Hi Lena, we want a desk companion for older people who live alone: a small robot with a 7-inch landscape touchscreen as its face, no arms and no wheels. It chats, takes video calls and calls for help. We'd sell 20,000 a year under our own name and have it built under contract, so nothing on the line should need adjusting by feel. It has to leave the factory at about $70, so that we can sell it at $199.

It should turn its face to whoever is speaking, 60 degrees each way at 30 degrees a second. Some people sit low and some stand, so the screen has to lean back anywhere from 15 to 35 degrees and stay put. A 2 N touch anywhere on the picture mustn't move the head or tip the robot. Grandchildren will grab the head's edge and pull with maybe 20 N, and that mustn't break it. For help calls I want one big lit button low on the front, at least 20 mm across, that works with 4 N wherever you press it. You should see from the front and from both sides when it's listening, and hear a call from across the table.

It shares a bedside table, so keep it under 260 mm high, on a foot no wider than 175 mm, turning inside a 270 mm circle, and under 1.3 kg so it's easy to carry. It charges from an ordinary 5 V, 2 A USB-C adapter and runs 4 hours without it; count on 4 W in normal use. Families send photos on microSD cards, so it needs a slot, and neither opening should gather dust. Vans get down to -20 °C in winter. Our repair desk must be able to swap the battery with just a screwdriver.

# The design

**What a finger and a child do to it**

A 2 N touch at the side of the picture acts 77 mm from the turning axis: 2 × 0.077 = 0.15 N m. At the picture's top edge it acts 74 mm from the tilt axis, again 0.15 N m. That edge is up to 202 mm above the desk, so the touch tips with 2 × 0.202 = 0.40 N m. A 1.05 kg robot on a foot of 63 mm radius, with its centre of mass 10 mm off the axis, resists with 10.3 × 0.053 = 0.55 N m.

A child is worse. 20 N at the head's side twists with 20 × 0.11 = 2.2 N m. At the top rim it nods the head with 20 × 0.115 = 2.3 N m. The turning drive has to let go, and both movements need solid stops.

**Weight low in a round body**

The screen needs a wide head, 220 mm across and 240 over the ears. The body is a round bell, 154 mm across, so it looks the same whichever way the head faces.

The battery could sit behind the screen and save wires. But lifting its 96 g from the floor to screen height raises the centre of mass by 96 × 140 / 1050 = 13 mm. It goes on the floor of the body, beside a 3 mm steel ballast plate of about 127 g.

**One motor, not two**

A motor could set the lean too. It would have to hold 0.15 N m of touch, as much as the turning drive can give. It would also add a gearbox, a driver and more wires through the neck. People set the lean once and leave it, so at $70 it is set by hand against friction.

Turning is driven. A motor on the neck's axis would block the way for the cable, and an N20 gear motor alone gives only 0.045 N m. It therefore stands beside the neck and drives through 18 and 72 teeth of module 0.6:

- Torque: 0.045 × 4 × 0.85 = 0.15 N m.
- Speed: 34 rpm / 4 = 51 degrees a second, against 30 asked.

Turning the head, with drag, cable and a sloping table, needs about 0.04 N m.

**A neck that slips before it breaks**

Between gear and spindle sits a clutch. A 40 N wave washer gives 40 × 0.14 × (11 + 12 mm) = 0.13 N m of friction, and four sprung noses in V notches add the rest. It should hold 0.18 N m without moving and let go at about 0.28. On its encoder the motor holds about 0.21, so torque alone asks for no brake. At 65 degrees a lug on the collar meets boxed stops in the body, and a hand's 2.2 N m ends there as 110 N at 20 mm radius.

The hollow spindle runs in two 20 × 27 × 4 ball bearings, 17 mm apart. Plain bushes cost less, but 0.1 mm of play over 17 mm lets the top of the picture nod by 0.7 mm. The spindle is glass-filled PBT, which hardly swells, and its seats are turned. The support is PC-ABS with both bearing seats milled in one set-up, so that they run in line.

**A hinge that sets itself**

On each side a steel bracket is squeezed between two acetal washers. The collar screw stops on the end of a moulded stud, so the spring always ends at 8.5 mm: 3.8 mm × 14.8 N/mm = 56 N. Four faces at 5.3 mm mean radius and 0.2 friction hold 4 × 0.2 × 56 × 0.0053 = 0.24 N m. Nobody on the line sets anything.

Pegs on the yoke meet the ends of slots in the brackets at 12 and 37 degrees of lean. Further forward, the chin would close on the shoulder; at 12 degrees about 2.5 mm is left. A ball-shaped shield round the tilt axis fills the opening in the head at every angle.

**The face**

One toughened cover glass, 206 × 140 mm, lies over screen, camera and listening stripes, so no frame round the picture gathers dirt. At -20 °C the ABS shell shrinks more than the glass: 81 × 10⁻⁶ × 103 mm × 40 K = 0.33 mm a side. The gap is 0.55 mm.

The glass leaves no room in front for a speaker. A 40 mm unit in its own closed box faces backward through 37 holes, away from the two microphones in the top rim. Three stripes on each side of the picture show listening from the front, and glowing domes on the ears show it from the sides.

**Help button and port**

The cap is 25 mm across over a 3.4 N switch. Pressed at its edge, it rocks about the far side of its flange and needs less than that. Cap and ring are diffusing polycarbonate, lit from behind.

The USB-C and microSD sockets share one recess at the back, 34 × 13 mm, which takes a charging plug's grip and a fingertip. A soft plug with a captive tail closes it.

**How 20,000 a year shapes the pieces**

- Shells are injection-moulded ABS, 2.4 mm thick, from polished moulds, so they need no paint. The bell draws without slides: its port walls lean 4 degrees where the mould halves shut on each other.
- Gears, hub and friction washers are moulded in acetal or nylon.
- Brackets, ballast and small plates are stamped from DC01 and then zinc-plated. The heat spreader is stamped aluminium.
- Foam and rubber sheet is die-cut. Port plug and microphone boots are moulded.
- Display, glass, camera, processor module, gear motor, bearings, speaker and battery pack are bought.

**Supply and wires**

Two protected 18650 cells in parallel hold 3.7 V × 5 Ah = 18.5 Wh. Less a tenth for conversion, that is 16.6 / 4 = 4.2 hours. Charger and motor driver sit on a power board in the dish; processor, audio and the head's lamp drivers sit behind the display.

Only one harness crosses the joints: twelve wires, 4 mm thick, through the spindle's 12.4 mm bore, with a clip and a slack loop at each end. No ribbon crosses a joint.

**Closing it up, and opening it again**

The hinge is built on the spindle, passed out through the head's rear shell and screwed down. The spindle then goes through collar and bearings, and hub, gear, washers and circlip go on from below. Battery and power board go into the dish, whose four uneven posts fit one way only. The face is plugged in and screwed on last.

For a new battery, four screws through holes in the rubber foot free the dish, and two more free the clamp.

**Check against the brief**

- Height, foot, turning circle: met, with about 234, 155 and 245 mm.
- Mass under 1.3 kg: estimated at 1.05 kg, to be weighed.
- Turn: met on paper, ±60 degrees at up to 50 degrees a second. Finding the speaker with two microphones is to be tested.
- Lean: met, 12 to 37 degrees, held by 0.24 N m against about 0.1 from the head's weight.
- 2 N touch: tilt holds 0.24 N m against 0.15, as the head's weight pulls forward and helps or, at full lean, hardly counts. Tipping is 0.55 against 0.40. The clutch holds 0.18 against 0.15, the thinnest margin; to be tested. But 0.19 mm of play between the gears lets the picture's side move 0.19 × 77 / 21.6 = 0.7 mm, and the gear motor adds its own: missed until a small brake, which slips when the head is pulled, holds the neck itself at rest.
- 20 N pull: to be tested, above all at the turning stops and the tilt pegs, which take 2.3 / 0.013 = 177 N between them.
- Button: size met, 25 mm. At the worst place, the middle, it needs a nominal 3.4 N; the switch's order must cap that at 4 N, tolerance included.
- Listening lights: met, on the front and both sides.
- Sound across a table: to be tested, since the speaker faces backward.
- 4 hours: 4.2 calculated, with little to spare as the cells age; to be tested. A twentieth less capacity misses it, so the pack needs 18650 cells of 3 Ah or more each.
- USB-C and microSD: met; charging draws 1.9 A at most. Dust: missed while it charges, as the plug then hangs out and bares the card slot, which needs its own cover.
- -20 °C: the glass has room; its tape is to be tested.
- Battery swap: met, six screws.
- No adjusting by feel: met; the hinge's studs set its friction.
- $70: not costed; quotes must settle it before release. Hand tilt, the single motor, paint-free shells and the self-setting hinge serve it.

One weak spot stays open: after the clutch slips, the motor's count is wrong until the head finds its home switch again. The controller needs a way to notice, such as an angle sensor on the neck.

I don't accept the other either. The neck has a 0.6 mm running gap and no seal, so a spilt drink can get in, short the battery or the power board and start a fire. On a closed floor 50 ml would stand about 4 mm deep round the battery, so the dish has four drain slots, 5 × 14 mm, just outside the foot ring and clear of battery and board.

The slots let water out but keep no drips off, so that need is missed. Before release both must get a splash cover, tested with a full glass. Where it sheds the water has to be worked out, since the power board reaches out under the bell's wall and five leads rise from it; the model that follows doesn't have this cover.

design.py (build123d, millimetres) builds the pieces and their assembly, and ends with product, the parts list, where each made piece names the folder of its shop programs. Its other words: bodies: what moves as one, the first standing still; joins: how the copies of a body hold; joints: a tree, each at 0 in the pose drawn; holds_by: the pair that keeps a setting, or hand, or load; stops: copies that meet at the end of a range; couples: gears, screws, belts and cables; followers: pushed along until they touch; springs: their two ends; cables: drawn only; order: each copy with the way it comes from, and how far; show: about six seconds of the product at work; yearly: how many are made in a year; spec: the ratings, loads, sizes and flows of such a product; turn: leaves its place by turning; drives: what moves each axis. Part 1 of 3:

FILE: design.py
"""Desk companion robot: a bell-shaped body, a driven neck and a hand-tilted head with a 7-inch touch display."""

import math

from build123d import *


WALL, THIN, DRAFT = 2.4, 1.8, 1  # outer shells; inner mouldings; degrees
LIP, BOARD = 1.1, 1.6
INSIDE_R, SHUT_OFF = 1, 4  # radius where inner walls meet; degrees of lean where the halves of a mould shut on each other
GATE_ROOM = 0.8  # beside a gate, whose stub stands up to 0.5 proud
BIG, SMALL = 2.9, 2.2  # thread-forming screws
BOSS = {BIG: 6, SMALL: 4.6}
PILOT, PC_PILOT = {BIG: 2.3, SMALL: 1.75}, 1.85  # polycarbonate cracks round a tighter hole
CLEAR = {BIG: 3.2, SMALL: 2.5}

# Body: z is the height above the desk
BODY_R, SEAM, SEAM_CHAMFER, SHOULDER, FLOOR = 77, 18, 0.4, 77, 2
FLANK_R, FLANK_LEAN, SHOULDER_R, DISH_R = 160, 14.5, 8, 13
FOOT_R, FOOT_HOLE = (51, 63), 6
DRAIN_R, DRAIN_W, DRAIN_SPAN, DRAIN_ANGLES = 66.5, 5, 12, (45, 135, 225, 315)  # outside the foot ring, and not under battery or power board; water would hang in narrower slots
POST_R, POST_ANGLES, POST_TOP, WELL = 57, (27, 153, 197, 343), 44, 6.4  # unevenly spaced, so that the dish fits one way only
PORT_W, PORT_H, PORT_FLOOR, PORT_WALL = 34, 13, 70.1, 1.4  # takes the grip of a USB-C plug, 12.35 x 6.5, and a fingertip on a microSD card
SILL_W, COMB_PITCH = 26.4, 8
PLUG_PULL, PLUG_SQUEEZE, PLUG_SKIN, PLUG_TAIL = 12, 0.5, 1.6, (3.3, 2.5)  # it pulls out until its tail catches on the sill
PACK, PACK_Y, PAD_T, PAD_SQUEEZE = (69, 37.5, 19), -34, 2, 0.6  # two 18650 cells side by side
CLAMP_PITCH, CLAMP_W = 80, 16
BALLAST, BALLAST_Y, BALLAST_Z, BALLAST_CORNER = (84, 72, 3.04), 23, 10.5, 14
BALLAST_SCREWS, BALLAST_NOTCH = [(-20, -8), (20, -8)], (20, -15)
POWER_Y, POWER_Z = 47, 23
POWER_OUTLINE = [(-36, -24), (36, -24), (36, 12), (16, 23), (-16, 23), (-36, 12)]
POWER_HOLES = [(-32, -20), (32, -20), (-21, 15.5), (21, 15.5)]
USB, USB_AT = (8.94, 6.8, 3.2), (-7.5, 20.4)  # USB-C receptacle
CARD, CARD_AT, CARD_SLOT = (13.85, 15.95, 1.68), (7, 15.1), (11.1, 14.2, 1.05)  # microSD socket, its mouth at the board's edge
HARNESS_D, CLIP_H = 4, 3.4

# Belly button: z points out of the bell's face
BUTTON_Z, RING_D, CAP_D, RING_FACE = 46, 31, 25, -0.4
RING_SEAT, RING_EAR, RING_PITCH, CAP_FLANGE, CAP_FLAT = -10.5, 1.5, 35, 1.2, 12.7
STROKE, CAP_PLAY, CAP_ROOM = 0.25, 0.15, 1.1  # the switch's travel, and the room ahead of the cap's flange and behind it
FORK_X, FORK_Y, FORK = 26.5, 6.5, (8.6, 10.5, 2)
SWITCH_H, BUTTON_BOARD = 5, (42, 29)

# Neck turn
TURN, TURN_STOP = 60, 65
BEARING, BEARING_Z = (20, 27, 4), (51, 68)  # ball bearing 6704
BEARING_GRIP, SPINDLE_D, SPINDLE_CHAMFER = 0.08, 19.96, 0.6  # both seats are machined: the outer rings are pressed in, and the spindle, of a plastic that doesn't swell, slides through
BORE, SPINDLE_END, SPINDLE_FLATS, KEY_W, KEY_H = 12.4, 37.5, 18.4, {-1: 3, 1: 4}, 1.3
SHIM, WAVE, CIRCLIP_T, GROOVE = (20.06, 28, 0.5), (20.3, 28, 0.3, 0.9), 1.2, (19, 1.3)  # the wave washer takes up the stack's tolerances with 40 N
PLATE_R, PLATE_Z, PLATE_T, PLATE_FRONT = 48, 56, 2, -36
SUPPORT_SCREWS = [(x, y) for x in (-30, 30) for y in (-29, 29)]
MODULE, PINION_TEETH, GEAR_TEETH, BACKLASH, MESH_GAP = 0.6, 18, 72, 0.1, 0.12  # the wheels stand apart by what nylon swells
GEAR_Z, GEAR_FACE, GEAR_WEB, GEAR_RIM_R = 43, 7, 1.8, 17.6
DETENT_R, DETENT_D, DETENT_RAMP, DETENTS, DETENT_PRELOAD = 16.7, 3, 30, 12, 0.3
ARM_R, ARM_T, ARM_SPAN, ARM_H = 16, 1.5, 60, 4.5
MOTOR_PLATE, MOTOR_PITCH, MOTOR_HOLE, MOTOR_THREAD = (33, 11, 1.21), 24, 4.1, 1.6
HOME_R, HOME_EAR, HOME_LEAD = 23.5, 7.5, (-15, -27)
LUG_R, LUG_T, LUG_SPAN, STOP_T = 20, 1.4, 70, 2
COLLAR_R, STALK_R, MOUTH_R, NECK_GAP = 33, 12.7, 29, 0.6

# Gear motor N20 with encoder
MOTOR_W = 12  # width
MOTOR_H = 10  # thickness over the flats
MOTOR_GEARS = 9  # gearbox length
MOTOR_CAN = 15  # motor length behind the gearbox
MOTOR_BACK = 32  # length behind the front, terminals or encoder included
MOTOR_SHAFT = 3  # shaft diameter
MOTOR_FLAT = 2.5  # shaft over its flat
MOTOR_SHAFT_L = 10  # shaft length from the front
MOTOR_BOSS = 4  # boss round the shaft, diameter
MOTOR_BOSS_H = 0.8  # boss height
MOTOR_APART = 9  # the two M1.6 threads, centre to centre
MOTOR_ENCODER = 12  # width of the encoder's board, 0 without

# Head tilt
TILT_Z, TILT_RANGE, BALL_R, SHIELD_LEAN, SHIELD_RIM = 110, (-3, 22), 28, 17.5, 5.6
YOKE_Z, YOKE_T, CHEEK, CHEEK_R = 93, 3, (12, 16), 9
SPIGOT, PEG_R, PEG_D, FRICTION = 8, 13, 4, (13, 1)
BRACKET_T, BRACKET_BEND, BRACKET_EYE, BRACKET_BACK, BRACKET_SPAN, BRACKET_FOOT = 1.52, 1.5, 8, 15, (13, 37), 15
BRACKET_HOLES, TAB_R = [(18.5, 9.5), (31.5, 9.5)], 2
PRESSURE_T, STUD, PIVOT_SCREW, PIVOT_PILOT = 1.21, 6, (3, 10, 10), 2.5  # the screw's thread, length and collar; it seats on the stud's end
SPRING_WIRE, SPRING_D, SPRING_COILS, SPRING_FREE, SPRING_FITTED = 1.2, 9, 3, 12.3, 8.5  # 15 N/mm, 56 N; four faces then hold 0.24 N m, against 0.1 from the head's weight

# Head: origin in the middle of the screen, y up the face, z out of it
LEAN, FACE_Y, FACE_Z = 15, -45, 154
PANEL_HALF, PANEL_TOP, PANEL_LOW, PANEL_WIDEST = 103, 76, -64, -9
PANEL_T, BORDER_T, TOUCH, TOUCH_TAIL = 1.5, 0.2, (161, 92.7, 0.3), (22, -54)  # glass of 1.1 on its adhesive tape
PANEL_GAP = 0.55  # round the glass, which shrinks less in the cold than the shell
FULLNESS = (2.25, 2.65)  # superellipse powers above and below the widest line
RIM_SIDE, RIM_TOP, RIM_LAND, RIM_DEEP, LAP = 7, 8, 1.3, 10, 1.5
HEAD_DEEP, APEX, GATE_PAD = 100, 17, (13, 1.6)
BACK_CURVES = ((3.2, 0.04), (2.6, 0.07), (2.2, 0.24))  # power and first slope of side, crown and underside
SCREEN, SCREEN_R = (154.2, 85.9), 2.5
LCD, LCD_Y, DUST_SEAL = (165, 100, 3.5), -2, 3  # the stock outline of a 7-inch LCD
CAMERA_Y, CAMERA_D, CAMERA_BASE, SENSOR_X, SENSOR_D = 59, 7.5, 8.5, -14, 3
MIC_X, MIC_Y, MIC_PORT = 43, 72.5, 1.6
MIC_D, MIC_H, BOOT, BOOT_LIP = 4, 1.5, (6, 3), 1
CHIN_X, CHIN_Z, CHIN_SLOT = -16, -6, (7, 1.5)
STRIPE_X, STRIPE_Y, STRIPE, STRIPE_PITCH = 94.5, -3, (15, 2.5), 4
GUIDE, LAMP_D, LAMP_H = (15.4, 14), 3, 2.8
EAR_AT, EAR_BACK, EAR_UP, EAR_D, EAR_H, EAR_EDGE = (105, 2, -34), 11, 6, 38, 13, 7
EAR_HOLE, EAR_SEAT, EAR_BOARD_D, EAR_NOTCH, EAR_RELIEF = 29, 2.2, 34, (15, 2.2), 8
EAR_KEY, EAR_NIP = (4, 1.6), 0.1  # the boss is short by the nip, so the screw draws lens and board onto the seat
NECK_HOLE, NECK_AIM = 52, 42
CARRIER_Z, CARRIER_T, CARRIER_INSET = -8.3, 2, 5
CARRIER_SCREWS = [(s * x, y) for s in (-1, 1) for x, y in ((88, 17), (88, -23), (27, 56))]
HEAD_SCREWS, HEAD_SCREW_Z = [(s * 68, y) for s in (-1, 1) for y in (36, -26)], -28
MAIN, MAIN_Y, MAIN_Z = (104, 68), 8, -15
MAIN_HOLES = [(x, y) for x in (-48, 48) for y in (-30, 30)]
PROCESSOR, THERMAL_PAD, THERMAL_SQUEEZE = (40, 3), (20, 1.5), 0.3
SPREADER, SPREADER_T, SPREADER_BEND, SPREADER_TAB, SPREADER_PITCH = (40, 46, 3), 0.76, 0.8, 12, 59
SPEAKER_Y, SPEAKER_Z, SPEAKER_PITCH, SPEAKER_FLANGE, SPEAKER_RING, SPEAKER_TAGS = 31, -76, 33, 0.8, 2, 3
GASKET, GASKET_SQUEEZE, BOX_R, BOX_H, BOX_EAR, BOX_LEAD = (16.8, 20, 1.5), 0.45, 20.4, 29, 2, (0, -16)
SOUND_HOLE, SOUND_PITCH = 3.5, 4.8  # half of the cone's area is open
CROWN_AT, CROWN_LEAN, FOIL = (0, 76.6, -42), 14, (28, 20, 0.2)
ANTENNA, ANTENNA_AT = (34, 9, 0.2), (-46, 49)

# JST sockets: pitch, length beyond the outer pins, depth, height; ribbon sockets of 0.5 pitch
SERIES = {"GH": (1.25, 4.5, 4.25, 4.05), "PH": (2, 4, 4.5, 6.6), "XH": (2.5, 4.9, 5.75, 7)}
PLUG_OUT = 2.2
# On each board: series, ways, x, y, turn, side
POWER_SOCKETS = {"harness": ("GH", 12, 0, -19.5, 0, 1), "battery": ("XH", 5, -20, -19, 0, 1), "motor": ("GH", 6, 31, -4, 90, 1),
                 "home": ("GH", 3, -31, 5, 90, 1), "button": ("GH", 4, -31, -8, 90, 1)}
MAIN_SOCKETS = {"harness": ("GH", 12, 28, -28.5, 0, 1), "speaker": ("PH", 2, -45, -17, 0, 1), "right ear": ("GH", 3, -47, 2, 90, 1), "left ear": ("GH", 3, 47, 2, 90, 1),
                "right microphone": ("GH", 2, -38, 29, 0, 1), "left microphone": ("GH", 2, 38, 29, 0, 1), "crown": ("GH", 2, -17, 29, 0, 1), "light sensor": ("GH", 4, 17, 29, 0, 1),
                "right stripes": ("GH", 2, -47, 12, 90, 1), "left stripes": ("GH", 2, 47, 12, 90, 1)}
RIBBON_SOCKETS = {"display": (30, 0, -29, 0), "touch": (6, -22, -29, 0), "camera": (24, 0, 29, 180)}
AERIAL_SOCKET = (27.5, 29)
BUTTON_SOCKET, EAR_SOCKET = ("GH", 4, 0, 7, 0, -1), ("GH", 3, -9, 0, 90, -1)

# Sizes that follow from these
LOW = (Align.CENTER, Align.CENTER, Align.MIN)
HIGH = (Align.CENTER, Align.CENTER, Align.MAX)


def polar(r, angle):
    return r * math.cos(math.radians(angle)), r * math.sin(math.radians(angle))


def taper(depth, angle=DRAFT):
    return abs(depth) * math.tan(math.radians(angle))


FLANK_CENTRE = (BODY_R - polar(FLANK_R, FLANK_LEAN)[0], SEAM - polar(FLANK_R, FLANK_LEAN)[1])


def flank(z, inset=0):
    """The bell's radius at a height."""
    return FLANK_CENTRE[0] + math.sqrt((FLANK_R - inset) ** 2 - (z - FLANK_CENTRE[1]) ** 2)


POSTS = [polar(POST_R, a) for a in POST_ANGLES]
PACK_Z = FLOOR + WALL
CLAMP_Z = PACK_Z + PACK[2] + PAD_T - PAD_SQUEEZE
CLAMP_SCREWS = [(s * CLAMP_PITCH / 2, PACK_Y) for s in (-1, 1)]
SILL_Y = PORT_FLOOR - PORT_WALL / 2 - 0.1
TAIL_Y = SILL_Y - PORT_WALL / 2 - PLUG_PULL - 0.1
CENTRES = MODULE * (PINION_TEETH + GEAR_TEETH) / 2 + MESH_GAP
CIRCLIP_Z = GEAR_Z - 2 * SHIM[2] - WAVE[3] - CIRCLIP_T
MOTOR_Z = GEAR_Z + GEAR_FACE - MOTOR_SHAFT_L
MOTOR_THREADS = [(s * MOTOR_APART / 2, 0) for s in (-1, 1)]
MOTOR_SEAT, MOTOR_SCREWS = MOTOR_Z + MOTOR_PLATE[2], [(CENTRES, s * MOTOR_PITCH / 2) for s in (-1, 1)]
PLATE_TOP, TOWER_TOP, TOWER_R = PLATE_Z + PLATE_T, BEARING_Z[1] + BEARING[2], BEARING[1] / 2 + 2
SEAT_R, SLEEVE_R, RACE_R = BEARING[0] / 2, BEARING[0] / 2 + 2.1, BEARING[0] / 2 + 1.2
STALK_TOP = TILT_Z - math.sqrt(BALL_R**2 - STALK_R**2)
BRACKET_X = CHEEK[1] + FRICTION[1]
PIVOT_X = BRACKET_X + BRACKET_T + FRICTION[1]
SPRING_X = PIVOT_X + PRESSURE_T
STUD_END = SPRING_X + SPRING_FITTED
LEDGE = -PANEL_T - THIN
CARRIER_BACK = CARRIER_Z - CARRIER_T
EAR_DRAFT = math.hypot(EAR_BACK, EAR_UP) + 2.5
RING_SCREWS = [(s * RING_PITCH / 2, 0) for s in (-1, 1)]
CAP_BACK, CAP_POCKET_R = RING_SEAT - RING_EAR + CAP_ROOM, CAP_D / 2 + 1.4
SPREADER_HOLES = [(s * SPREADER_PITCH / 2, 0) for s in (-1, 1)]
SPREADER_RISE, SPREADER_STEP, SPREADER_END = PROCESSOR[1] + THERMAL_PAD[1] - THERMAL_SQUEEZE, SPREADER[0] / 2 + 3.5, SPREADER_PITCH / 2 + 4
SPEAKER_HOLES = [(x * SPEAKER_PITCH / 2, y * SPEAKER_PITCH / 2) for x in (-1, 1) for y in (-1, 1)]
GASKET_Z = SPEAKER_RING - GASKET_SQUEEZE / 2

HEAD = Pos(0, FACE_Y, FACE_Z) * Rot(90 - LEAN, 0, 0)
TILT_AT = (HEAD.inverse() * Pos(0, 0, TILT_Z)).position
NECK_WAY = Pos(TILT_AT) * Rot(90 + NECK_AIM, 0, 0)
EARS = [Location(Plane((s * EAR_AT[0], *EAR_AT[1:]), x_dir=(s * polar(1, EAR_BACK)[1], 0, polar(1, EAR_BACK)[0]),
                       z_dir=(s * polar(1, EAR_BACK)[0], taper(1, EAR_UP), -polar(1, EAR_BACK)[1]))) for s in (-1, 1)]
CROWN = Pos(CROWN_AT) * Rot(90 - CROWN_LEAN, 0, 0)
CHIN = Pos(CHIN_X, PANEL_LOW, CHIN_Z) * Rot(90, 0, 0)
BUTTON = Pos(0, -flank(BUTTON_Z), BUTTON_Z) * Rot(math.degrees(math.acos((BUTTON_Z - FLANK_CENTRE[1]) / FLANK_R)), 0, 0)
FORK_PLANE = Plane((0, 0, RING_SEAT - RING_EAR), (1, 0, 0), (BUTTON.inverse() * Pos(BUTTON.position) * Pos(0, 0, 1)).position)  # level, in the ring's axes
FORK_AT = (BUTTON * Location(FORK_PLANE) * Pos(FORK_X, FORK_Y)).position
FORK_SCREWS = [(s * FORK_X, FORK_AT.Y) for s in (-1, 1)]
BRACKET_SCREWS = [(s * (BRACKET_X + h), TILT_AT.Y + v) for s in (-1, 1) for v, h in BRACKET_HOLES]
BRACKET_SEAT = TILT_AT.Z - BRACKET_BACK


# Features that many mouldings share

def rod(at, start, end, d):
    """A plain cylinder along z."""
    return Solid.make_cylinder(d / 2, abs(end - start), Plane((*at, min(start, end))))


def peg(at, tip, root, d, draft=0.7):
    """A drafted pin along z, d across at its tip."""
    return Solid.make_cone(d / 2, d / 2 + taper(root - tip, draft), abs(root - tip), Plane((*at, tip), z_dir=(0, 0, root - tip)))


def pilot(at, mouth, floor, screw, d=None):
    """The cored hole of a screw boss: a lead-in, straight where the thread grips, and drafted beyond."""
    r, way, deep = (d or PILOT[screw]) / 2, math.copysign(1, floor - mouth), abs(floor - mouth)
    grip = min(deep, 2.7 * screw)
    wall = [(r + 0.3, 0), (r, 0.3), (r, grip)] + [(r - taper(deep - grip, 0.7), deep)] * (deep > grip)
    return Pos(at) * turned((0, mouth), *((x, mouth + way * z) for x, z in wall), (0, floor))


def rib(a, b, tip, root, thick=1.2, draft=0.7):
    """A drafted wall along z from a to b, of that thickness at its tip."""
    along, middle = Vector(*b) - Vector(*a), (Vector(*a) + Vector(*b)) / 2
    ends = [(tip, 0), (root, 2 * taper(root - tip, draft))]
    return Solid.make_loft([Wire.make_rect(along.length + more, thick + more, Plane((middle.X, middle.Y, z), x_dir=along, z_dir=(0, 0, 1))) for z, more in ends], ruled=True)


def arc_wall(r, start, end, tip, root, thick):
    """A drafted wall along z that follows a circle from one angle to another."""
    half, more = thick / 2, taper(root - tip, 0.7)
    section = Face(Wire.make_polygon([(r - half, 0, tip), (r + half, 0, tip), (r + half + more, 0, root), (r - half - more, 0, root)]))
    return Solid.revolve(section, abs(end - start), Axis.Z).rotate(Axis.Z, min(start, end))


def turned(*points):
    """A solid of revolution about z through (r, z) points."""
    return Solid.revolve(Face(Wire.make_polygon([(r, 0, z) for r, z in points])), 360, Axis.Z)


def lead_in(r, z, way, size=0.4):
    """The chamfer at the mouth of a bore that runs from z along way."""
    return turned((0, z), (r + size, z), (r - 0.1, z + way * (size + 0.1)), (0, z + way * (size + 0.1)))


def keyways(start, end):
    """The slots for the spindle's two keys, which fit one way round only."""
    return [rib((s * (SEAT_R - 1), 0), (s * (SEAT_R + KEY_H + 0.1), 0), start, end, wide + 0.2, 0.6) for s, wide in KEY_W.items()]


def gear_outline(teeth, phase=0):
    """Involute teeth at 20 degrees, the first that share of a pitch from +x."""
    pitch = MODULE * teeth / 2
    base, tip, root = polar(pitch, 20)[0], pitch + MODULE, pitch - 1.25 * MODULE
    involute = lambda r: math.degrees(math.tan(math.acos(min(base / r, 1))) - math.acos(min(base / r, 1)))
    half = lambda r: 90 / teeth - math.degrees(BACKLASH / 4 / pitch) + involute(pitch) - involute(r)
    edges = []
    for k in range(teeth):
        middle = 360 * (k + phase) / teeth
        rise, fall = ([polar(r, middle + s * half(r)) for r in (root, pitch, tip)] for s in (-1, 1))
        edges += [Edge.make_three_point_arc(*rise), Edge.make_line(rise[2], fall[2]), Edge.make_three_point_arc(*fall[::-1]),
                  Edge.make_line(fall[0], polar(root, middle + 360 / teeth - half(root)))]
    return Face(Wire(edges))


# The skin

def bell_body(inset):
    with BuildPart() as body:
        with BuildSketch(Plane.XZ) as section:
            with Locations(Location((*FLANK_CENTRE, 0), 180)):
                Circle(FLANK_R - inset)
            with Locations((0, SEAM)):
                Rectangle(BODY_R + 1, SHOULDER - SEAM - inset, align=Align.MIN, mode=Mode.INTERSECT)
            fillet(section.vertices().group_by(Axis.Y)[-1].sort_by(Axis.X)[-1], SHOULDER_R - inset)
        revolve(axis=Axis.Z)
    return body.part


def dish_body(inset):
    with BuildPart() as body:
        with BuildSketch(Plane.XZ) as section:
            Polygon((0, FLOOR + inset), (BODY_R - inset - taper(SEAM - FLOOR - inset, 3), FLOOR + inset), (BODY_R - inset, SEAM), (0, SEAM), align=None)
            fillet(section.vertices().group_by(Axis.Y)[0].sort_by(Axis.X)[-1], DISH_R - inset)
        revolve(axis=Axis.Z)
    return body.part


def oval(z, half, top, low):
    """The head's outline at one depth: egg-shaped, and fuller below its widest line."""
    widest = low + (top - low) * (PANEL_WIDEST - PANEL_LOW) / (PANEL_TOP - PANEL_LOW)
    points = []
    for k in range(32):
        up, across = polar(1, k * 360 / 32)
        power = FULLNESS[up < 0]
        r = (abs(across) ** power + abs(up) ** power) ** (-1 / power)
        points.append(Vector(-half * r * across, widest + r * up * (top - widest if up > 0 else widest - low), z))
    return Wire([Edge.make_spline(points, periodic=True, parameters=list(range(33)))])


def panel_line(z, out=0):
    return oval(z, PANEL_HALF + out, PANEL_TOP + out, PANEL_LOW - out)


def rim_line(z, inset=0, share=1):
    side, top = (RIM_LAND + (rim - RIM_LAND) * share - inset for rim in (RIM_SIDE, RIM_TOP))
    return oval(z, PANEL_HALF + side, PANEL_TOP + top, PANEL_LOW - top)


def between(*lines):
    return Solid.make_loft(list(lines), ruled=True)


def rim_body():
    """The rounded white rim: a quarter ellipse from the face to the seam."""
    (c0, s0), (c1, s1) = polar(1, 8), polar(1, 84)
    stations = [polar(1, 8 + 76 * k / 6) for k in range(7)]
    return Solid.make_loft([rim_line(-RIM_DEEP * (c0 - c) / (c0 - c1), share=(s - s0) / (s1 - s0)) for c, s in stations])


def back_row(t):
    """Depth, half width, crown and underside of the head at the share t of its back."""
    side, crown, under = (math.sqrt(1 - t**power) * (1 - slope * t) for power, slope in BACK_CURVES)
    return (-RIM_DEEP - (HEAD_DEEP - RIM_DEEP) * t, (PANEL_HALF + RIM_SIDE) * side,
            APEX + (PANEL_TOP + RIM_TOP - APEX) * crown, APEX + (PANEL_LOW - RIM_TOP - APEX) * under)


def back_body(inset):
    """The dome of the head, or the room that lies a wall inside it."""
    lines = []
    for k in range(14):
        t = polar(1, 85 * k / 13)[1]
        row, on = back_row(t), back_row(t + 1e-5)
        leans = [math.atan2(abs(b - a), row[0] - on[0]) for a, b in zip(row[1:], on[1:])]
        forward = inset * math.sin(sum(leans) / 3) * bool(k)
        side, crown, under = ((inset - forward * math.sin(lean)) / math.cos(lean) if k else inset for lean in leans)
        lines.append(oval(row[0] + forward, row[1] - side, row[2] - crown, row[3] + under))
    return Solid.make_loft(lines)


# Body

def make_base_dish():
    root = PACK_Z - 0.4
    with BuildPart() as sill:  # shuts the port under the power board; its comb lets no card drop in, and stands in the gap of the bell's lip
        add(rib((-SILL_W / 2, SILL_Y), (SILL_W / 2, SILL_Y), POWER_Z, root, PORT_WALL))
        add([rib((k * COMB_PITCH, SILL_Y), (k * COMB_PITCH, BODY_R), SEAM, root) for k in (-1.5, -0.5, 0.5, 1.5)])
        add(dish_body(0.8) + rod((0, 0), SEAM, POWER_Z, 2 * BODY_R), mode=Mode.INTERSECT)
    with BuildPart() as dish:
        add(dish_body(0))
        chamfer(dish.edges().filter_by(GeomType.CIRCLE).sort_by(Axis.Z)[-1], SEAM_CHAMFER)  # the seam's shadow line
        add([dish_body(WALL), peg((0, 0), SEAM - LAP - 0.8, SEAM, 2 * (BODY_R - LIP - 0.25), 2)], mode=Mode.SUBTRACT)  # room, and rebate for the bell's lip
        add(turned((FOOT_R[0] - 1.7, root), (FOOT_R[0] - 1.3, FLOOR - 0.7), (FOOT_R[0] - 0.4, FLOOR - 0.7), (FOOT_R[0], root)))  # centres the foot ring
        add(sill.part)
        for s in (-1, 1):  # the battery's cradle
            y, x = PACK_Y + s * (PACK[1] / 2 + 0.8), s * (PACK[0] / 2 + 0.9)
            add([rib((-24, y), (24, y), PACK_Z + 10.5, root), rib((x, PACK_Y - 11), (x, PACK_Y + 11), PACK_Z + 10.5, root), rib((x, PACK_Y), (s * CLAMP_PITCH / 2, PACK_Y), PACK_Z + 10, root)])
        for at in CLAMP_SCREWS:
            add(peg(at, CLAMP_Z, root, BOSS[BIG]))
            add(pilot(at, CLAMP_Z, PACK_Z + 1, BIG), mode=Mode.SUBTRACT)
        for x, y in BALLAST_SCREWS:
            at = (x, y + BALLAST_Y)
            add([peg(at, BALLAST_Z, root, BOSS[BIG]), rib((x, BALLAST_Y - BALLAST[1] / 2 + 4), (x, BALLAST_Y + BALLAST[1] / 2 - 6), BALLAST_Z, root),
                 rib((0, at[1]), (1.9 * x, at[1]), BALLAST_Z, root)])
            add(pilot(at, BALLAST_Z, PACK_Z - 0.9, BIG), mode=Mode.SUBTRACT)
        for x, y in POWER_HOLES:
            add(peg((x, y + POWER_Y), POWER_Z, root, BOSS[SMALL]))
            add(pilot((x, y + POWER_Y), POWER_Z, PACK_Z + 4, SMALL), mode=Mode.SUBTRACT)
        for at in POSTS:  # hollow posts: the screws reach the bell through them, and its bosses nest in their tops
            add(peg(at, POST_TOP + 1, root, WELL + 2 * 1.6))
            add([peg(at, POST_TOP - WALL, 0, WELL), rod(at, 0, POST_TOP, CLEAR[BIG]), peg(at, POST_TOP, POST_TOP + 1, BOSS[BIG] + 0.15, 15)], mode=Mode.SUBTRACT)
        for a in DRAIN_ANGLES:  # a spilt drink runs out here
            add(arc_wall(DRAIN_R, a - DRAIN_SPAN / 2, a + DRAIN_SPAN / 2, FLOOR - 1, PACK_Z + 2, DRAIN_W), mode=Mode.SUBTRACT)
    return dish.part


def button_hole():
    return BUTTON * rod((0, 0), -8, 1, RING_D + 0.2)


def charging_port(squeeze=0):
    """The recess for the charging plug and the memory card."""
    with BuildPart() as port:
        with BuildSketch(Plane.XZ.offset(-BODY_R + 10)) as notch:
            with Locations((0, SEAM + PORT_H)):
                Trapezoid(PORT_W + 0.6 + squeeze, PORT_H + 4, 90 - SHUT_OFF, align=(Align.CENTER, Align.MAX))
            fillet(notch.vertices().group_by(Axis.Y)[-1], 2.5)
        extrude(amount=-12)
        split(bisect_by=Plane((0, PORT_FLOOR, SEAM), z_dir=(0, 1, -taper(1, 0.7))))
    return port.part


def make_bell_shell():
    recess, board_top = SHOULDER - THIN - NECK_GAP, POWER_Z + BOARD
    with BuildPart() as room:
        add(bell_body(WALL))
        with BuildPart(mode=Mode.SUBTRACT):
            add(peg((0, 0), recess - THIN, SHOULDER, 2 * (COLLAR_R + NECK_GAP + THIN), 10))
            for at, angle in zip(POSTS, POST_ANGLES):
                add([peg(at, POST_TOP, SHOULDER, BOSS[BIG]), rib(at, polar(BODY_R, angle), POST_TOP + 2, SHOULDER)])
            for at in SUPPORT_SCREWS:
                add([peg(at, PLATE_TOP, SHOULDER, BOSS[BIG]), rib(at, (1.5 * at[0], 1.5 * at[1]), PLATE_TOP + 4, SHOULDER)])
            for x, y in FORK_SCREWS:
                add([peg((x, y), FORK_AT.Z, SHOULDER, BOSS[SMALL]), rib((x, y), (1.3 * x, 1.3 * y), FORK_AT.Z + 3, SHOULDER)])
            half, behind = PORT_W / 2 + PORT_WALL, PORT_FLOOR - PORT_WALL  # the port's back wall comes down to the power board
            add(rib((-half, BODY_R), (half, BODY_R), board_top + 0.2, SHOULDER, 2 * (BODY_R - behind)))
    with BuildPart() as bell:
        add(bell_body(0))
        land = BODY_R - SEAM_CHAMFER  # a narrow land at the seam, on which the gate is cut flush
        add(turned((0, SEAM), (land, SEAM), (land - taper(SHOULDER - SEAM), SHOULDER), (0, SHOULDER)), mode=Mode.INTERSECT)
        add(room.part, mode=Mode.SUBTRACT)
        inner, outer = BODY_R - WALL - 0.8, BODY_R - LIP - 0.65
        add(turned((inner - 0.1, SEAM + 4), (inner, SEAM - LAP - 0.5), (outer - 0.3, SEAM - LAP - 0.5), (outer - 0.05, SEAM - LAP), (outer, SEAM), (outer - 0.8, SEAM + 4)))  # lip
        add([peg((0, 0), recess, SHOULDER, 2 * (COLLAR_R + NECK_GAP), 3), peg((0, 0), recess, TOWER_TOP, 2 * MOUTH_R, 3), button_hole()], mode=Mode.SUBTRACT)
        for at in POSTS:
            add(pilot(at, POST_TOP, SHOULDER, BIG) & bell_body(WALL - 0.4), mode=Mode.SUBTRACT)
        for at in SUPPORT_SCREWS:
            add(pilot(at, PLATE_TOP, SHOULDER - WALL - 0.6, BIG), mode=Mode.SUBTRACT)
        for at in FORK_SCREWS:
            add(pilot(at, FORK_AT.Z, FORK_AT.Z + 17, SMALL), mode=Mode.SUBTRACT)
        add(charging_port(), mode=Mode.SUBTRACT)
        for (x, _), (wide, _, high) in ((USB_AT, USB), (CARD_AT, CARD)):  # it leaves only the mouths of the two sockets open
            add(rib((x - wide / 2 - 0.2, PORT_FLOOR), (x + wide / 2 + 0.2, PORT_FLOOR), board_top + high + 0.2, POWER_Z, 4 * PORT_WALL), mode=Mode.SUBTRACT)
    return bell.part


def plug_pocket():
    """Room for the sill inside the plug's tail, and behind its skin for the charging socket and a latched card."""
    with BuildPart() as pocket:
        with BuildSketch(Plane.XY.offset(SEAM)):
            with Locations((0, TAIL_Y)):
                RectangleRounded(SILL_W + 0.8, BODY_R, 0.5, align=(Align.CENTER, Align.MIN))
        extrude(amount=PORT_H - 2, taper=2)
        add(bell_body(PLUG_SKIN), mode=Mode.INTERSECT)
    return pocket.part


def make_port_plug():
    """A soft cover that stops on the port's back wall. Its tail is a closed loop round the dish's sill, which the power board locks in."""
    strand, thick = PLUG_TAIL
    with BuildPart() as plug:
        add(charging_port(PLUG_SQUEEZE))
        add(bell_body(0), mode=Mode.INTERSECT)
        with BuildSketch(Plane.XY.offset(SEAM)):
            with Locations((0, TAIL_Y - strand)):
                RectangleRounded(SILL_W + 0.8 + 2 * strand, PORT_FLOOR - TAIL_Y + 2 * strand, 2, align=(Align.CENTER, Align.MIN))
        extrude(amount=thick, taper=DRAFT)
        add(rib((-SILL_W / 2, TAIL_Y - strand / 2), (SILL_W / 2, TAIL_Y - strand / 2), POWER_Z - 0.15, SEAM + 1, strand - 0.8))  # its end slides under the board
        with BuildSketch(Plane.XY.offset(SEAM)):  # a lip for the fingernail
            with Locations((0, BODY_R - 0.5)):
                RectangleRounded(8, 3, 1)
        extrude(amount=1.2)
        add(plug_pocket(), mode=Mode.SUBTRACT)
    return plug.part


def make_foot_ring():
    with BuildPart() as foot:
        with BuildSketch():
            Circle(FOOT_R[1])
            Circle(FOOT_R[0], mode=Mode.SUBTRACT)
            with Locations(*POSTS):  # the base opens with the ring left on
                Circle(FOOT_HOLE / 2, mode=Mode.SUBTRACT)
        extrude(amount=FLOOR)
    return foot.part


def make_ballast():
    with BuildPart() as ballast:
        with BuildSketch() as plate:
            Rectangle(*BALLAST[:2])
            chamfer(plate.vertices().group_by(Axis.Y)[-1], BALLAST_CORNER)
            with Locations(BALLAST_NOTCH):  # room for the motor
                Rectangle(*BALLAST[:2], align=(Align.MIN, Align.MAX), mode=Mode.SUBTRACT)
            fillet(plate.vertices(), 3)
            with Locations(*BALLAST_SCREWS):
                Circle(CLEAR[BIG] / 2 + 0.1, mode=Mode.SUBTRACT)
            with Locations(*[(x, y + POWER_Y - BALLAST_Y) for x, y in POWER_HOLES[:2]]):  # two of the board's bosses locate it
                Circle(BOSS[SMALL] / 2 + 0.35, mode=Mode.SUBTRACT)
        extrude(amount=BALLAST[2])
    return ballast.part


def make_battery_pack():
    with BuildPart() as pack:
        with BuildSketch(Plane.YZ):
            with Locations((0, PACK[2] / 2)):
                SlotOverall(*PACK[1:])
        extrude(amount=PACK[0] / 2, both=True)
        fillet(pack.faces().filter_by(Axis.X).edges(), 1)
    return pack.part


def make_battery_pad():
    with BuildPart() as pad:
        with BuildSketch():
            RectangleRounded(PACK[0] - 9, CLAMP_W - 2, 2)
        extrude(amount=PAD_T)
    return pad.part


def make_battery_clamp():
    with BuildPart() as clamp:
        with BuildSketch():
            RectangleRounded(CLAMP_PITCH + 8, CLAMP_W, 4)
        extrude(amount=PLATE_T, taper=DRAFT)
        for y in (-CLAMP_W / 2 + 2, CLAMP_W / 2 - 2):
            add(rib((-CLAMP_PITCH / 2, y), (CLAMP_PITCH / 2, y), PLATE_T + 3.5, 1))
        with GridLocations(CLAMP_PITCH, 0, 2, 1):
            Hole(CLEAR[BIG] / 2)
    return clamp.part


def make_power_board():
    with BuildPart() as board:
        with BuildSketch() as outline:
            Polygon(*POWER_OUTLINE, align=None)
            fillet(outline.vertices(), 2)
            with Locations(*POWER_HOLES):
                Circle(CLEAR[SMALL] / 2, mode=Mode.SUBTRACT)
        extrude(amount=BOARD)
    return board.part


def make_usb_socket():
    """USB-C receptacle: mouth 8.34 x 2.56, tongue 6.69 x 0.7."""
    with BuildPart() as socket:
        with BuildSketch(Plane.XZ):
            with Locations((0, USB[2] / 2)):
                RectangleRounded(USB[0], USB[2], 1.3)
        extrude(amount=USB[1] / 2, both=True)
        with BuildSketch(Plane.XZ.offset(-USB[1] / 2)):
            with Locations((0, USB[2] / 2)):
                SlotOverall(8.34, 2.56)
        extrude(amount=6.2, mode=Mode.SUBTRACT)
        with Locations((0, -0.8, USB[2] / 2)):
            Box(6.69, 4.6, 0.7)
    return socket.part


def make_card_socket():
    """microSD socket: a card of 15 x 11 x 1 stands 1.6 out of it, and is pushed in 0.8 to latch or to come out."""
    with BuildPart() as socket:
        Box(*CARD, align=LOW)
        with Locations((0.4, (CARD[1] - CARD_SLOT[1]) / 2, 0.3)):
            Box(*CARD_SLOT, align=LOW, mode=Mode.SUBTRACT)
    return socket.part


def make_cable_clip():
    """Self-adhesive; the harness snaps in from above and runs along x."""
    with BuildPart() as clip:
        with BuildSketch():
            RectangleRounded(12, 10, 2)
        extrude(amount=1)
        with BuildSketch(Plane.YZ):
            with Locations((0, CLIP_H)):
                Circle(HARNESS_D / 2 + 1.3)
                Circle(HARNESS_D / 2, mode=Mode.SUBTRACT)
                Rectangle(HARNESS_D - 1, HARNESS_D, align=(Align.CENTER, Align.MIN), mode=Mode.SUBTRACT)
        extrude(amount=3, both=True)
    return clip.part


# Belly button

def make_light_ring():
    """The ring, with two bosses for the button's board and two level forks that are screwed up into the bell."""
    outer, inner, back, shoulder = RING_D / 2, CAP_D / 2 + 0.25, RING_SEAT - RING_EAR, CAP_BACK + CAP_FLANGE + CAP_PLAY
    with BuildPart() as ring:
        with BuildSketch(Plane.XY.offset(back)):
            Circle(outer + 0.4)
            SlotOverall(RING_PITCH + 7, 7)
            RectangleRounded(2 * FORK_X + FORK[0] + 0.6, 6.5, 0.3, align=(Align.CENTER, Align.MAX))
        extrude(amount=RING_EAR, taper=DRAFT)
        add(peg((0, 0), RING_FACE, RING_SEAT, RING_D - 0.2))
        fillet(ring.edges().group_by(Axis.Z)[-1], 1)
        add(peg((0, 0), RING_FACE, back, 2 * inner, DRAFT), mode=Mode.SUBTRACT)
        with BuildPart(mode=Mode.SUBTRACT):  # room for the cap's flange, whose flat keeps it upright
            add(peg((0, 0), shoulder, back, 2 * CAP_POCKET_R, DRAFT))
            split(bisect_by=Plane.XZ.offset(-CAP_FLAT - 0.25))
        with BuildSketch(FORK_PLANE):
            with Locations((-FORK_X, -1.2), (FORK_X, -1.2)):
                Trapezoid(FORK[0], FORK[1] + 1.2, 88.5, align=(Align.CENTER, Align.MIN))
            with Locations((-FORK_X, FORK[1] + 1), (FORK_X, FORK[1] + 1)):
                Trapezoid(CLEAR[SMALL] + 0.2, FORK[1] + 1 - FORK_Y + CLEAR[SMALL] / 2, 89, rotation=180, align=(Align.CENTER, Align.MIN), mode=Mode.SUBTRACT)
        extrude(amount=-FORK[2])
        for at in RING_SCREWS:
            add(peg(at, back + 5.5, RING_SEAT, BOSS[SMALL]))
            add(pilot(at, back, back + 5.5, SMALL, PC_PILOT), mode=Mode.SUBTRACT)
    return ring.part


def make_button_cap():
    """It lies on the switch. Pushed at its edge, it rocks about the far side of its flange and still works the switch."""
    r, wall, rise, back, flange = CAP_D / 2, 1.4, 1.3, CAP_BACK, CAP_BACK + CAP_FLANGE
    with BuildPart() as cap:
        with BuildSketch(Plane.XZ) as section:
            with BuildLine():
                TangentArc((0, RING_FACE + rise), (r, RING_FACE), tangent=(1, 0))
                Polyline((r, RING_FACE), (r + 0.12, flange), (r + 1.1, flange), (r + 1.15, back), (r - wall + 0.15, back), (r - wall, RING_FACE - wall + 0.25))
                TangentArc((0, RING_FACE + rise - wall), (r - wall, RING_FACE - wall + 0.25), tangent=(1, 0))
                Line((0, RING_FACE + rise - wall), (0, RING_FACE + rise))
            make_face()
            for corner in ((r, RING_FACE), (r - wall, RING_FACE - wall)):
                fillet(section.vertices().sort_by_distance(corner)[0], wall / 2)
        revolve(axis=Axis.Z)
        split(bisect_by=Plane.XZ.offset(-CAP_FLAT))
        split(bisect_by=Plane.YZ.offset(CAP_POCKET_R - GATE_ROOM), keep=Keep.BOTTOM)  # a second flat keeps the gate's stub off the ring
        for x, y in ((1.5, 0), (0, 1.5)):  # a cross-shaped stem presses the switch
            add(rib((-x, -y), (x, y), RING_SEAT - RING_EAR + SWITCH_H, 0, 1 + x / 15))
    return cap.part


def make_button_board():
    with BuildPart() as board:
        with BuildSketch():
            RectangleRounded(*BUTTON_BOARD, 10)
            with Locations(*RING_SCREWS):
                Circle(CLEAR[SMALL] / 2, mode=Mode.SUBTRACT)
        extrude(amount=BOARD)
    return board.part


def make_switch_body():
    with BuildPart() as body:
        Box(6, 6, 3.5, align=LOW)
        with GridLocations(0, 4.5, 1, 2):
            Box(9, 0.7, 0.3, align=LOW)
        with Locations((0, 0, 3.5)):
            Hole(1.8, 0.8 + STROKE)
    return body.part


def make_switch_plunger():
    with BuildPart() as plunger:
        with Locations((0, 0, SWITCH_H)):
            Cylinder(1.75, 2.3, align=HIGH)
    return plunger.part


# Neck turn

def make_neck_support():
    lower, upper = BEARING_Z[0], TOWER_TOP
    seat, waist = (BEARING[1] - BEARING_GRIP) / 2, BEARING[1] / 2 - 0.9
    stop, brace, stop_top = TURN_STOP + LUG_SPAN / 2, math.degrees(math.atan2(*SUPPORT_SCREWS[2])), SHOULDER - 2.5  # angles from the back
    with BuildPart() as support:
        with BuildSketch(Plane.XY.offset(PLATE_Z)):
            Circle(PLATE_R)
            with Locations((0, PLATE_FRONT)):
                Rectangle(2 * PLATE_R, PLATE_R, align=(Align.CENTER, Align.MAX), mode=Mode.SUBTRACT)
        extrude(amount=PLATE_T, taper=DRAFT)
        add(turned((0, lower), (TOWER_R, lower), (TOWER_R + 0.25, PLATE_Z), (TOWER_R, upper), (0, upper)))
        fillet(support.edges().filter_by(GeomType.CIRCLE).filter_by_position(Axis.Z, PLATE_Z, PLATE_TOP).filter_by(lambda e: e.radius < TOWER_R + 1), INSIDE_R)
        for x, y in SUPPORT_SCREWS:  # ribs to the screws, and nests for the bell's bosses
            add([rib((0, 0), (0.82 * x, 0.82 * y), tip, PLATE_Z + 1, 1.5) for tip in (PLATE_TOP + 4, lower + 1)])
            add(peg((x, y), PLATE_TOP + 1.2, PLATE_Z + 1, BOSS[BIG] + 3))
            add([peg((x, y), PLATE_TOP, PLATE_TOP + 1.2, BOSS[BIG] + 0.15, 15), rod((x, y), PLATE_Z, PLATE_TOP, CLEAR[BIG])], mode=Mode.SUBTRACT)
        for s in (-1, 1):  # boxed stops for the collar's lug
            add(rib((TOWER_R - 1, s * STOP_T / 2), (LUG_R + 1.8, s * STOP_T / 2), stop_top, PLATE_Z + 1, STOP_T).rotate(Axis.Z, 90 + s * stop))
            add(arc_wall(LUG_R, 90 + s * (stop + 3), 90 + s * brace, stop_top, PLATE_Z + 1, STOP_T))
            add(rib(polar(TOWER_R - 1, 90 + s * brace), polar(LUG_R + 1.8, 90 + s * brace), stop_top, PLATE_Z + 1, STOP_T))
        for x, y in MOTOR_SCREWS:  # posts for the motor's plate, each with a spigot in it
            add([peg((x, y), MOTOR_SEAT, PLATE_Z + 1, BOSS[BIG]), rod((x, y), MOTOR_Z + 0.2, MOTOR_SEAT, MOTOR_HOLE - 0.1)])
            add([rib((x, y), (x + 7, y), MOTOR_SEAT + 1, PLATE_Z + 1, 1.4), rib((x, y), (0.45 * x, 0.45 * y), lower + 1, PLATE_Z + 1)])
            add([pilot((x, y), MOTOR_Z + 0.2, MOTOR_Z + 10.5, BIG), peg((x, y), MOTOR_Z + 10.5, PLATE_TOP, CLEAR[BIG])], mode=Mode.SUBTRACT)
        add(rib((TOWER_R - 1, 0), (CENTRES + 4, 0), GEAR_Z + GEAR_FACE + 1.2, PLATE_Z + 1))  # keeps the pinion on its shaft
        add(peg((HOME_EAR, -HOME_R), PLATE_Z - 4, PLATE_Z + 1, BOSS[SMALL]))
        add(rib((-4.1, -HOME_R - 4), (-4.1, -HOME_R + 4), PLATE_TOP + 1.5, PLATE_Z + 1))  # clocks the home switch
        add([pilot((HOME_EAR, -HOME_R), PLATE_TOP, PLATE_Z - 4, SMALL), rod(HOME_LEAD, PLATE_Z, PLATE_TOP, 8)], mode=Mode.SUBTRACT)
        add(turned((0, lower), (seat + 0.4, lower), (seat, lower + 1.1), (seat, lower + BEARING[2]), (waist + 0.06, lower + BEARING[2]), (waist, PLATE_Z),
                   (waist + 0.15, BEARING_Z[1]), (seat, BEARING_Z[1]), (seat, upper - 1.1), (seat + 0.4, upper), (0, upper)), mode=Mode.SUBTRACT)
    return support.part


def make_washer(bore, outside, thick):
    with BuildPart() as washer:
        with BuildSketch():
            Circle(outside / 2)
            Circle(bore / 2, mode=Mode.SUBTRACT)
        extrude(amount=thick)
    return washer.part


def make_bearing_inner():
    return make_washer(BEARING[0], 2 * RACE_R, BEARING[2])


def make_bearing_outer():
    """The outer ring with its two shields."""
    with BuildPart() as ring:
        add(make_washer(BEARING[1] - 2.2, BEARING[1], BEARING[2]))
        with Locations((0, 0, 0.3)):
            add(make_washer(2 * RACE_R + 0.1, BEARING[1] - 1, BEARING[2] - 0.6))
    return ring.part


def make_bearing_spacer():
    long = BEARING_Z[1] - BEARING_Z[0] - BEARING[2]
    with BuildPart() as spacer:
        add(turned((SEAT_R + 0.05, 0), (RACE_R + 0.35, 0), (RACE_R + 0.2, long), (SEAT_R + 0.2, long)))
    return spacer.part


def make_gear_motor():
    end = -MOTOR_GEARS - MOTOR_CAN
    top = Align.CENTER, Align.CENTER, Align.MAX
    with BuildPart() as motor:
        Box(MOTOR_W, MOTOR_H, 1.5, align=top)  # front plate
        with Locations((0, 0, -MOTOR_GEARS + 1)):
            Box(MOTOR_W, MOTOR_H, 1, align=top)
        with Locations((MOTOR_W / 2 - 1.1, 1.1 - MOTOR_H / 2, -0.5), (1.1 - MOTOR_W / 2, MOTOR_H / 2 - 1.1, -0.5)):
            Cylinder(1, MOTOR_GEARS - 1, align=top)  # posts between the plates
        with Locations((-1.8, -1.8, 0.8 - MOTOR_GEARS)):
            Cylinder(2.9, 3.2, align=(Align.CENTER, Align.CENTER, Align.MIN))  # a middle gear
        Cylinder(MOTOR_BOSS / 2, MOTOR_BOSS_H, align=(Align.CENTER, Align.CENTER, Align.MIN))
        Cylinder(MOTOR_SHAFT / 2 + 0.03, 4, mode=Mode.SUBTRACT)
        with Locations((-MOTOR_APART / 2, 0, 0), (MOTOR_APART / 2, 0, 0)):
            Cylinder(0.8, 4, mode=Mode.SUBTRACT)
        with BuildSketch(Plane.XY.offset(-MOTOR_GEARS)):
            Circle(MOTOR_W / 2)
            Rectangle(MOTOR_W + 1, MOTOR_H, mode=Mode.INTERSECT)
        extrude(amount=-MOTOR_CAN)
        with Locations((0, 0, end)):
            Cylinder(2.5, 1, align=top)  # rear bearing
        with Locations((-4, 0, end), (4, 0, end)):
            Box(0.4, 1.8, 3, align=top)  # terminals
        if MOTOR_ENCODER:
            with Locations((0, 0, end - 2)):
                Box(MOTOR_ENCODER, MOTOR_H, 1, align=top)
                Cylinder(0.5, 4, align=top)
            with Locations((0, 0, -MOTOR_BACK)):
                Cylinder(3.8, 3, align=(Align.CENTER, Align.CENTER, Align.MIN))  # magnet on the motor's rear shaft
    return motor.part


def make_gear_motor_shaft():
    with BuildPart() as shaft:
        with Locations((0, 0, -4.5)):
            Cylinder(MOTOR_SHAFT / 2, MOTOR_SHAFT_L + 4.5, align=(Align.CENTER, Align.CENTER, Align.MIN))
        with Locations((0, MOTOR_FLAT - MOTOR_SHAFT / 2, MOTOR_BOSS_H + 0.2)):
            Box(MOTOR_SHAFT, MOTOR_SHAFT, MOTOR_SHAFT_L, align=(Align.CENTER, Align.MIN, Align.MIN), mode=Mode.SUBTRACT)
        with BuildSketch(Plane.XY.offset(-4.5)):
            Circle(3.3)
            with PolarLocations(3.5, 22):
                Rectangle(0.9, 0.5)  # teeth of the last gear
        extrude(amount=2.8)
    return shaft.part


def make_motor_plate():
    with BuildPart() as plate:
        with BuildSketch():
            RectangleRounded(*MOTOR_PLATE[:2], 3)
            Circle(MOTOR_BOSS / 2 + 0.1, mode=Mode.SUBTRACT)
            with Locations(*MOTOR_THREADS):
                Circle(MOTOR_THREAD / 2 + 0.1, mode=Mode.SUBTRACT)
            with GridLocations(MOTOR_PITCH, 0, 2, 1):
                Circle(MOTOR_HOLE / 2, mode=Mode.SUBTRACT)
        extrude(amount=MOTOR_PLATE[2])
    return plate.part


def make_gearbox_screw():
    with BuildPart() as screw:
        add(turned((0, -2.5), (0.6, -2.5), (MOTOR_THREAD / 2, -2.3), (MOTOR_THREAD / 2, 0), (1.6, 0), (1.6, 0.6), (1, 1.3), (0, 1.3)))
        add(cross_recess(MOTOR_THREAD, 1.3), mode=Mode.SUBTRACT)
    return screw.part


def make_pinion():
    with BuildPart() as pinion:
        extrude(gear_outline(PINION_TEETH), GEAR_FACE + 0.5)
        with BuildSketch():  # pressed on the motor's shaft, against its flat
            Circle(MOTOR_SHAFT / 2 - 0.04)
            with Locations((0.04 - MOTOR_FLAT, 0)):
                Rectangle(MOTOR_SHAFT, MOTOR_SHAFT, mode=Mode.SUBTRACT)
        extrude(amount=GEAR_FACE + 0.5, mode=Mode.SUBTRACT)
    return pinion.part


def make_neck_gear():
    floor = GEAR_WEB - 0.3
    with BuildPart() as gear:
        extrude(gear_outline(GEAR_TEETH, 0.5), GEAR_FACE)
        with BuildSketch(Plane.XY.offset(GEAR_FACE)):  # the clutch's drum, with shallow V notches
            draft = taper(GEAR_FACE - GEAR_WEB, 0.7)
            Circle(GEAR_RIM_R + draft)
            with PolarLocations(DETENT_R + (DETENT_D / 2 + draft) / polar(1, DETENT_RAMP)[0], DETENTS):
                Polygon((0, 0), polar(DETENT_D, 90 + DETENT_RAMP), polar(DETENT_D, 270 - DETENT_RAMP), align=None)
        extrude(amount=floor - GEAR_FACE, taper=0.7, mode=Mode.SUBTRACT)
        add(peg((0, 0), GEAR_WEB, floor, 2 * SLEEVE_R))  # thrust ring: the clutch's arms stay clear of the web
        add([rod((0, 0), 0, GEAR_WEB, 2 * SEAT_R + 0.15), lead_in(SEAT_R + 0.075, GEAR_WEB, -1), lead_in(GEAR_RIM_R, GEAR_FACE, -1, 1.2)], mode=Mode.SUBTRACT)
    return gear.part


def make_clutch_hub():
    """Two pairs of curved arms, one of each pair leading, press their noses into the gear's notches.
    With the wave washer's friction of 0.13 N m nothing moves under 0.18 N m, and the clutch lets go at 0.28."""
    top = BEARING_Z[0] - GEAR_Z - GEAR_WEB
    with BuildPart() as hub:
        add(turned((0, 0), (SLEEVE_R + 0.1, 0), (SLEEVE_R, top - 0.5), (RACE_R + 0.02, top - 0.5), (RACE_R, top), (0, top)))
        for spoke in (0, 180):
            add([rib(polar(SEAT_R + 1, spoke), polar(ARM_R, spoke), ARM_H, 0, 2.6), arc_wall(ARM_R, spoke - ARM_SPAN, spoke + ARM_SPAN, ARM_H, 0, ARM_T)])
            add([peg(polar(DETENT_R + DETENT_PRELOAD, spoke + s * ARM_SPAN), ARM_H, 0, DETENT_D - 0.1) for s in (-1, 1)])
        with BuildSketch():
            Circle(SEAT_R + 0.06)
            Rectangle(SPINDLE_FLATS + 0.2, 3 * SEAT_R, mode=Mode.INTERSECT)
        extrude(amount=top, taper=-0.6, mode=Mode.SUBTRACT)
        add(peg((0, 0), top - 0.4, top, 2 * SEAT_R + 0.3, 30), mode=Mode.SUBTRACT)
    return hub.part

def make_circlip():
    """DIN 471, 20 x 1.2, in a groove 19 x 1.3."""
    inner, across = GROOVE[0] / 2, 3.8
    with BuildPart() as ring:
        with BuildSketch():
            with Locations((0, 0.5)):
                Circle(inner + 2.1)
            with Locations((-across, -0.6 * inner), (across, -0.6 * inner)):
                Rectangle(4, inner + 4, align=(Align.CENTER, Align.MAX))
            Circle(inner + 4, mode=Mode.INTERSECT)
            Circle(inner, mode=Mode.SUBTRACT)
            Rectangle(3.6, inner + 8, align=(Align.CENTER, Align.MAX), mode=Mode.SUBTRACT)
            with Locations((-across, -inner - 1.4), (across, -inner - 1.4)):
                Circle(1, mode=Mode.SUBTRACT)
        extrude(amount=CIRCLIP_T)
    return ring.part


def make_wave_washer():
    """Three waves, at its working height; free it stands 1.8 high."""
    wave = (WAVE[3] - WAVE[2]) / 2
    inner, outer = (Edge.make_spline([(*polar(d / 2, a), wave + polar(wave, 3 * a)[0]) for a in range(0, 360, 10)], periodic=True) for d in WAVE[:2])
    with BuildPart() as washer:
        extrude(Face.make_surface_from_curves(inner, outer), amount=WAVE[2], dir=(0, 0, 1))
    return washer.part


def make_home_switch():
    with BuildPart() as switch:
        Box(6.4, 12.8, 10.5, align=LOW)
        with BuildSketch():
            SlotCenterPoint((HOME_EAR / 2 + 1.5, 0), (HOME_EAR, 0), 6)
            with Locations((HOME_EAR, 0)):
                Circle(CLEAR[SMALL] / 2, mode=Mode.SUBTRACT)
        extrude(amount=BOARD)
        with Locations((0, 0, 3.5)):
            Box(7, 3.2, 7, align=LOW, mode=Mode.SUBTRACT)
    return switch.part


def make_neck_collar():
    with BuildPart() as collar:
        with BuildSketch(Plane.XZ):
            with BuildLine():
                top = Bezier((COLLAR_R - 0.1, SHOULDER), (STALK_R + 1.5, SHOULDER + 1), (STALK_R + 0.2, SHOULDER + 0.3), (STALK_R, STALK_TOP))
                under = Line((COLLAR_R, SHOULDER - THIN), (SLEEVE_R + 0.5, SHOULDER - 0.3))
                Line(top @ 0, under @ 0)
                Polyline(under @ 1, (SLEEVE_R + 0.4, TOWER_TOP + 0.5), (RACE_R + 0.12, TOWER_TOP + 0.5), (RACE_R + 0.1, TOWER_TOP), (SEAT_R + 0.12, TOWER_TOP),
                         (SEAT_R + 0.25, STALK_TOP - 0.4), (SEAT_R + 0.55, STALK_TOP), top @ 1)
            make_face()
        revolve(axis=Axis.Z)
        add(arc_wall(LUG_R, 92 - LUG_SPAN / 2, 88 + LUG_SPAN / 2, TOWER_TOP - 3, SHOULDER, LUG_T))  # the stop lug, with a face at each end
        for s in (-1, 1):
            add(rib((LUG_R - 1.8, -s * LUG_T / 2), (LUG_R + 1.8, -s * LUG_T / 2), TOWER_TOP - 3, SHOULDER, LUG_T).rotate(Axis.Z, 90 + s * LUG_SPAN / 2))
        add(rib((-3, -HOME_R), (3, -HOME_R), PLATE_TOP + 5, SHOULDER))  # the home switch's vane
        add(keyways(TOWER_TOP + 2, STALK_TOP), mode=Mode.SUBTRACT)
    return collar.part


# Head tilt

def shield_rim():
    return Plane(Pos(0, 0, TILT_Z) * Rot(SHIELD_LEAN, 0, 0) * Pos(0, 0, -SHIELD_RIM))


def make_neck_shield():
    inner = BALL_R - THIN
    with BuildPart() as shield:
        with BuildSketch(Plane.XZ):
            with BuildLine():
                ball = RadiusArc((STALK_R, STALK_TOP), (polar(BALL_R, 12)[0], TILT_Z + polar(BALL_R, 12)[1]), -BALL_R)
                room = RadiusArc((STALK_R + 0.15, TILT_Z - math.sqrt(inner**2 - (STALK_R + 0.15) ** 2)), (inner, TILT_Z - 1), -inner)
                Polyline(room @ 1, (inner + 0.08, (ball @ 1).Y), ball @ 1)
                Polyline(room @ 0, (STALK_R, YOKE_Z), (SEAT_R + 0.5, YOKE_Z), (SEAT_R + 0.22, YOKE_Z - 0.4), (SEAT_R + 0.12, STALK_TOP), ball @ 0)
            make_face()
        revolve(axis=Axis.Z)
        split(bisect_by=shield_rim(), keep=Keep.BOTTOM)
        add(keyways(STALK_TOP - 0.1, YOKE_Z), mode=Mode.SUBTRACT)
    return shield.part


def spindle_bore():
    return peg((0, 0), YOKE_Z + YOKE_T, SPINDLE_END - 1, BORE, 0.6)


def spindle_flats():
    return [Pos(s * (SPINDLE_FLATS / 2 + 1), 0, BEARING_Z[0] - 0.4) * Solid.make_box(2, SEAT_R, 2 * SEAT_R, Plane((-1, -SEAT_R / 2, -2 * SEAT_R))) for s in (-1, 1)]


def make_neck_spindle():
    floor, groove, r = YOKE_Z + YOKE_T, (CIRCLIP_Z, CIRCLIP_Z + GROOVE[1]), SPINDLE_D / 2
    with BuildPart() as spindle:
        with BuildSketch(Plane.YZ) as outline:  # the yoke, drafted both ways from its middle
            Polygon((-SEAT_R - 1, YOKE_Z + 0.2), (SEAT_R + 1, YOKE_Z + 0.2), (SEAT_R + 1, floor + 1), (CHEEK_R, TILT_Z),
                    (4, TILT_Z + PEG_R + 4), (-4, TILT_Z + PEG_R + 4), (-CHEEK_R, TILT_Z), (-SEAT_R - 1, floor + 1), align=None)
            fillet(outline.vertices().group_by(Axis.Y)[-1], 3)
        extrude(amount=CHEEK[1], both=True, taper=0.7)
        with BuildSketch(Plane.XZ):
            low, high = CHEEK[0] - taper(TILT_Z - floor, 0.7), CHEEK[0] + taper(18, 0.7)
            Polygon((-low, floor), (low, floor), (high, TILT_Z + 18), (-high, TILT_Z + 18), align=None)
        extrude(amount=SEAT_R + 2, both=True, mode=Mode.SUBTRACT)
        add(turned((0, SPINDLE_END), (r - SPINDLE_CHAMFER, SPINDLE_END), (r, SPINDLE_END + SPINDLE_CHAMFER), (r, groove[0]), (GROOVE[0] / 2, groove[0]), (GROOVE[0] / 2, groove[1]), (r, groove[1]),
                   (r, YOKE_Z), (SEAT_R + 0.8, YOKE_Z), (SEAT_R + 0.8, YOKE_Z + 1), (0, YOKE_Z + 1)))
        add(spindle_flats(), mode=Mode.SUBTRACT)  # for the clutch hub
        for s in (-1, 1):
            with Locations((s * SEAT_R, 0, TOWER_TOP + 2.5)):  # keys for collar and shield
                Box(2 * KEY_H, KEY_W[s], YOKE_Z - TOWER_TOP - 1.5, align=LOW)
            cheek = Pos(0, 0, TILT_Z) * Rot(0, 90 * s, 0)
            add([cheek * peg((0, 0), PIVOT_X - 0.4, CHEEK[1] - 1, SPIGOT - 0.1), cheek * peg((-s * PEG_R, 0), SPRING_X + 1, CHEEK[1] - 1, PEG_D - 0.09)])
            add(cheek * peg((0, 0), STUD_END, PIVOT_X - 1, STUD))  # carries plate and spring, and sets the spring's length
            add(cheek * pilot((0, 0), STUD_END, CHEEK[0] - 1, PIVOT_SCREW[0], PIVOT_PILOT), mode=Mode.SUBTRACT)
        add([spindle_bore(), lead_in(BORE / 2, floor, -1, 0.8), lead_in(BORE / 2 + 0.6, SPINDLE_END, 1, 0.8)], mode=Mode.SUBTRACT)  # no edge cuts the harness
    return spindle.part


def stop_slot():
    """The ends and width of the bracket's slot, which the yoke's peg meets at both ends of the tilt."""
    a, b = (Vector(polar(PEG_R, LEAN + tilt)) for tilt in TILT_RANGE)
    play = (b - a).normalized() * 0.5
    return tuple(a + play)[:2], tuple(b - play)[:2], PEG_D + 1
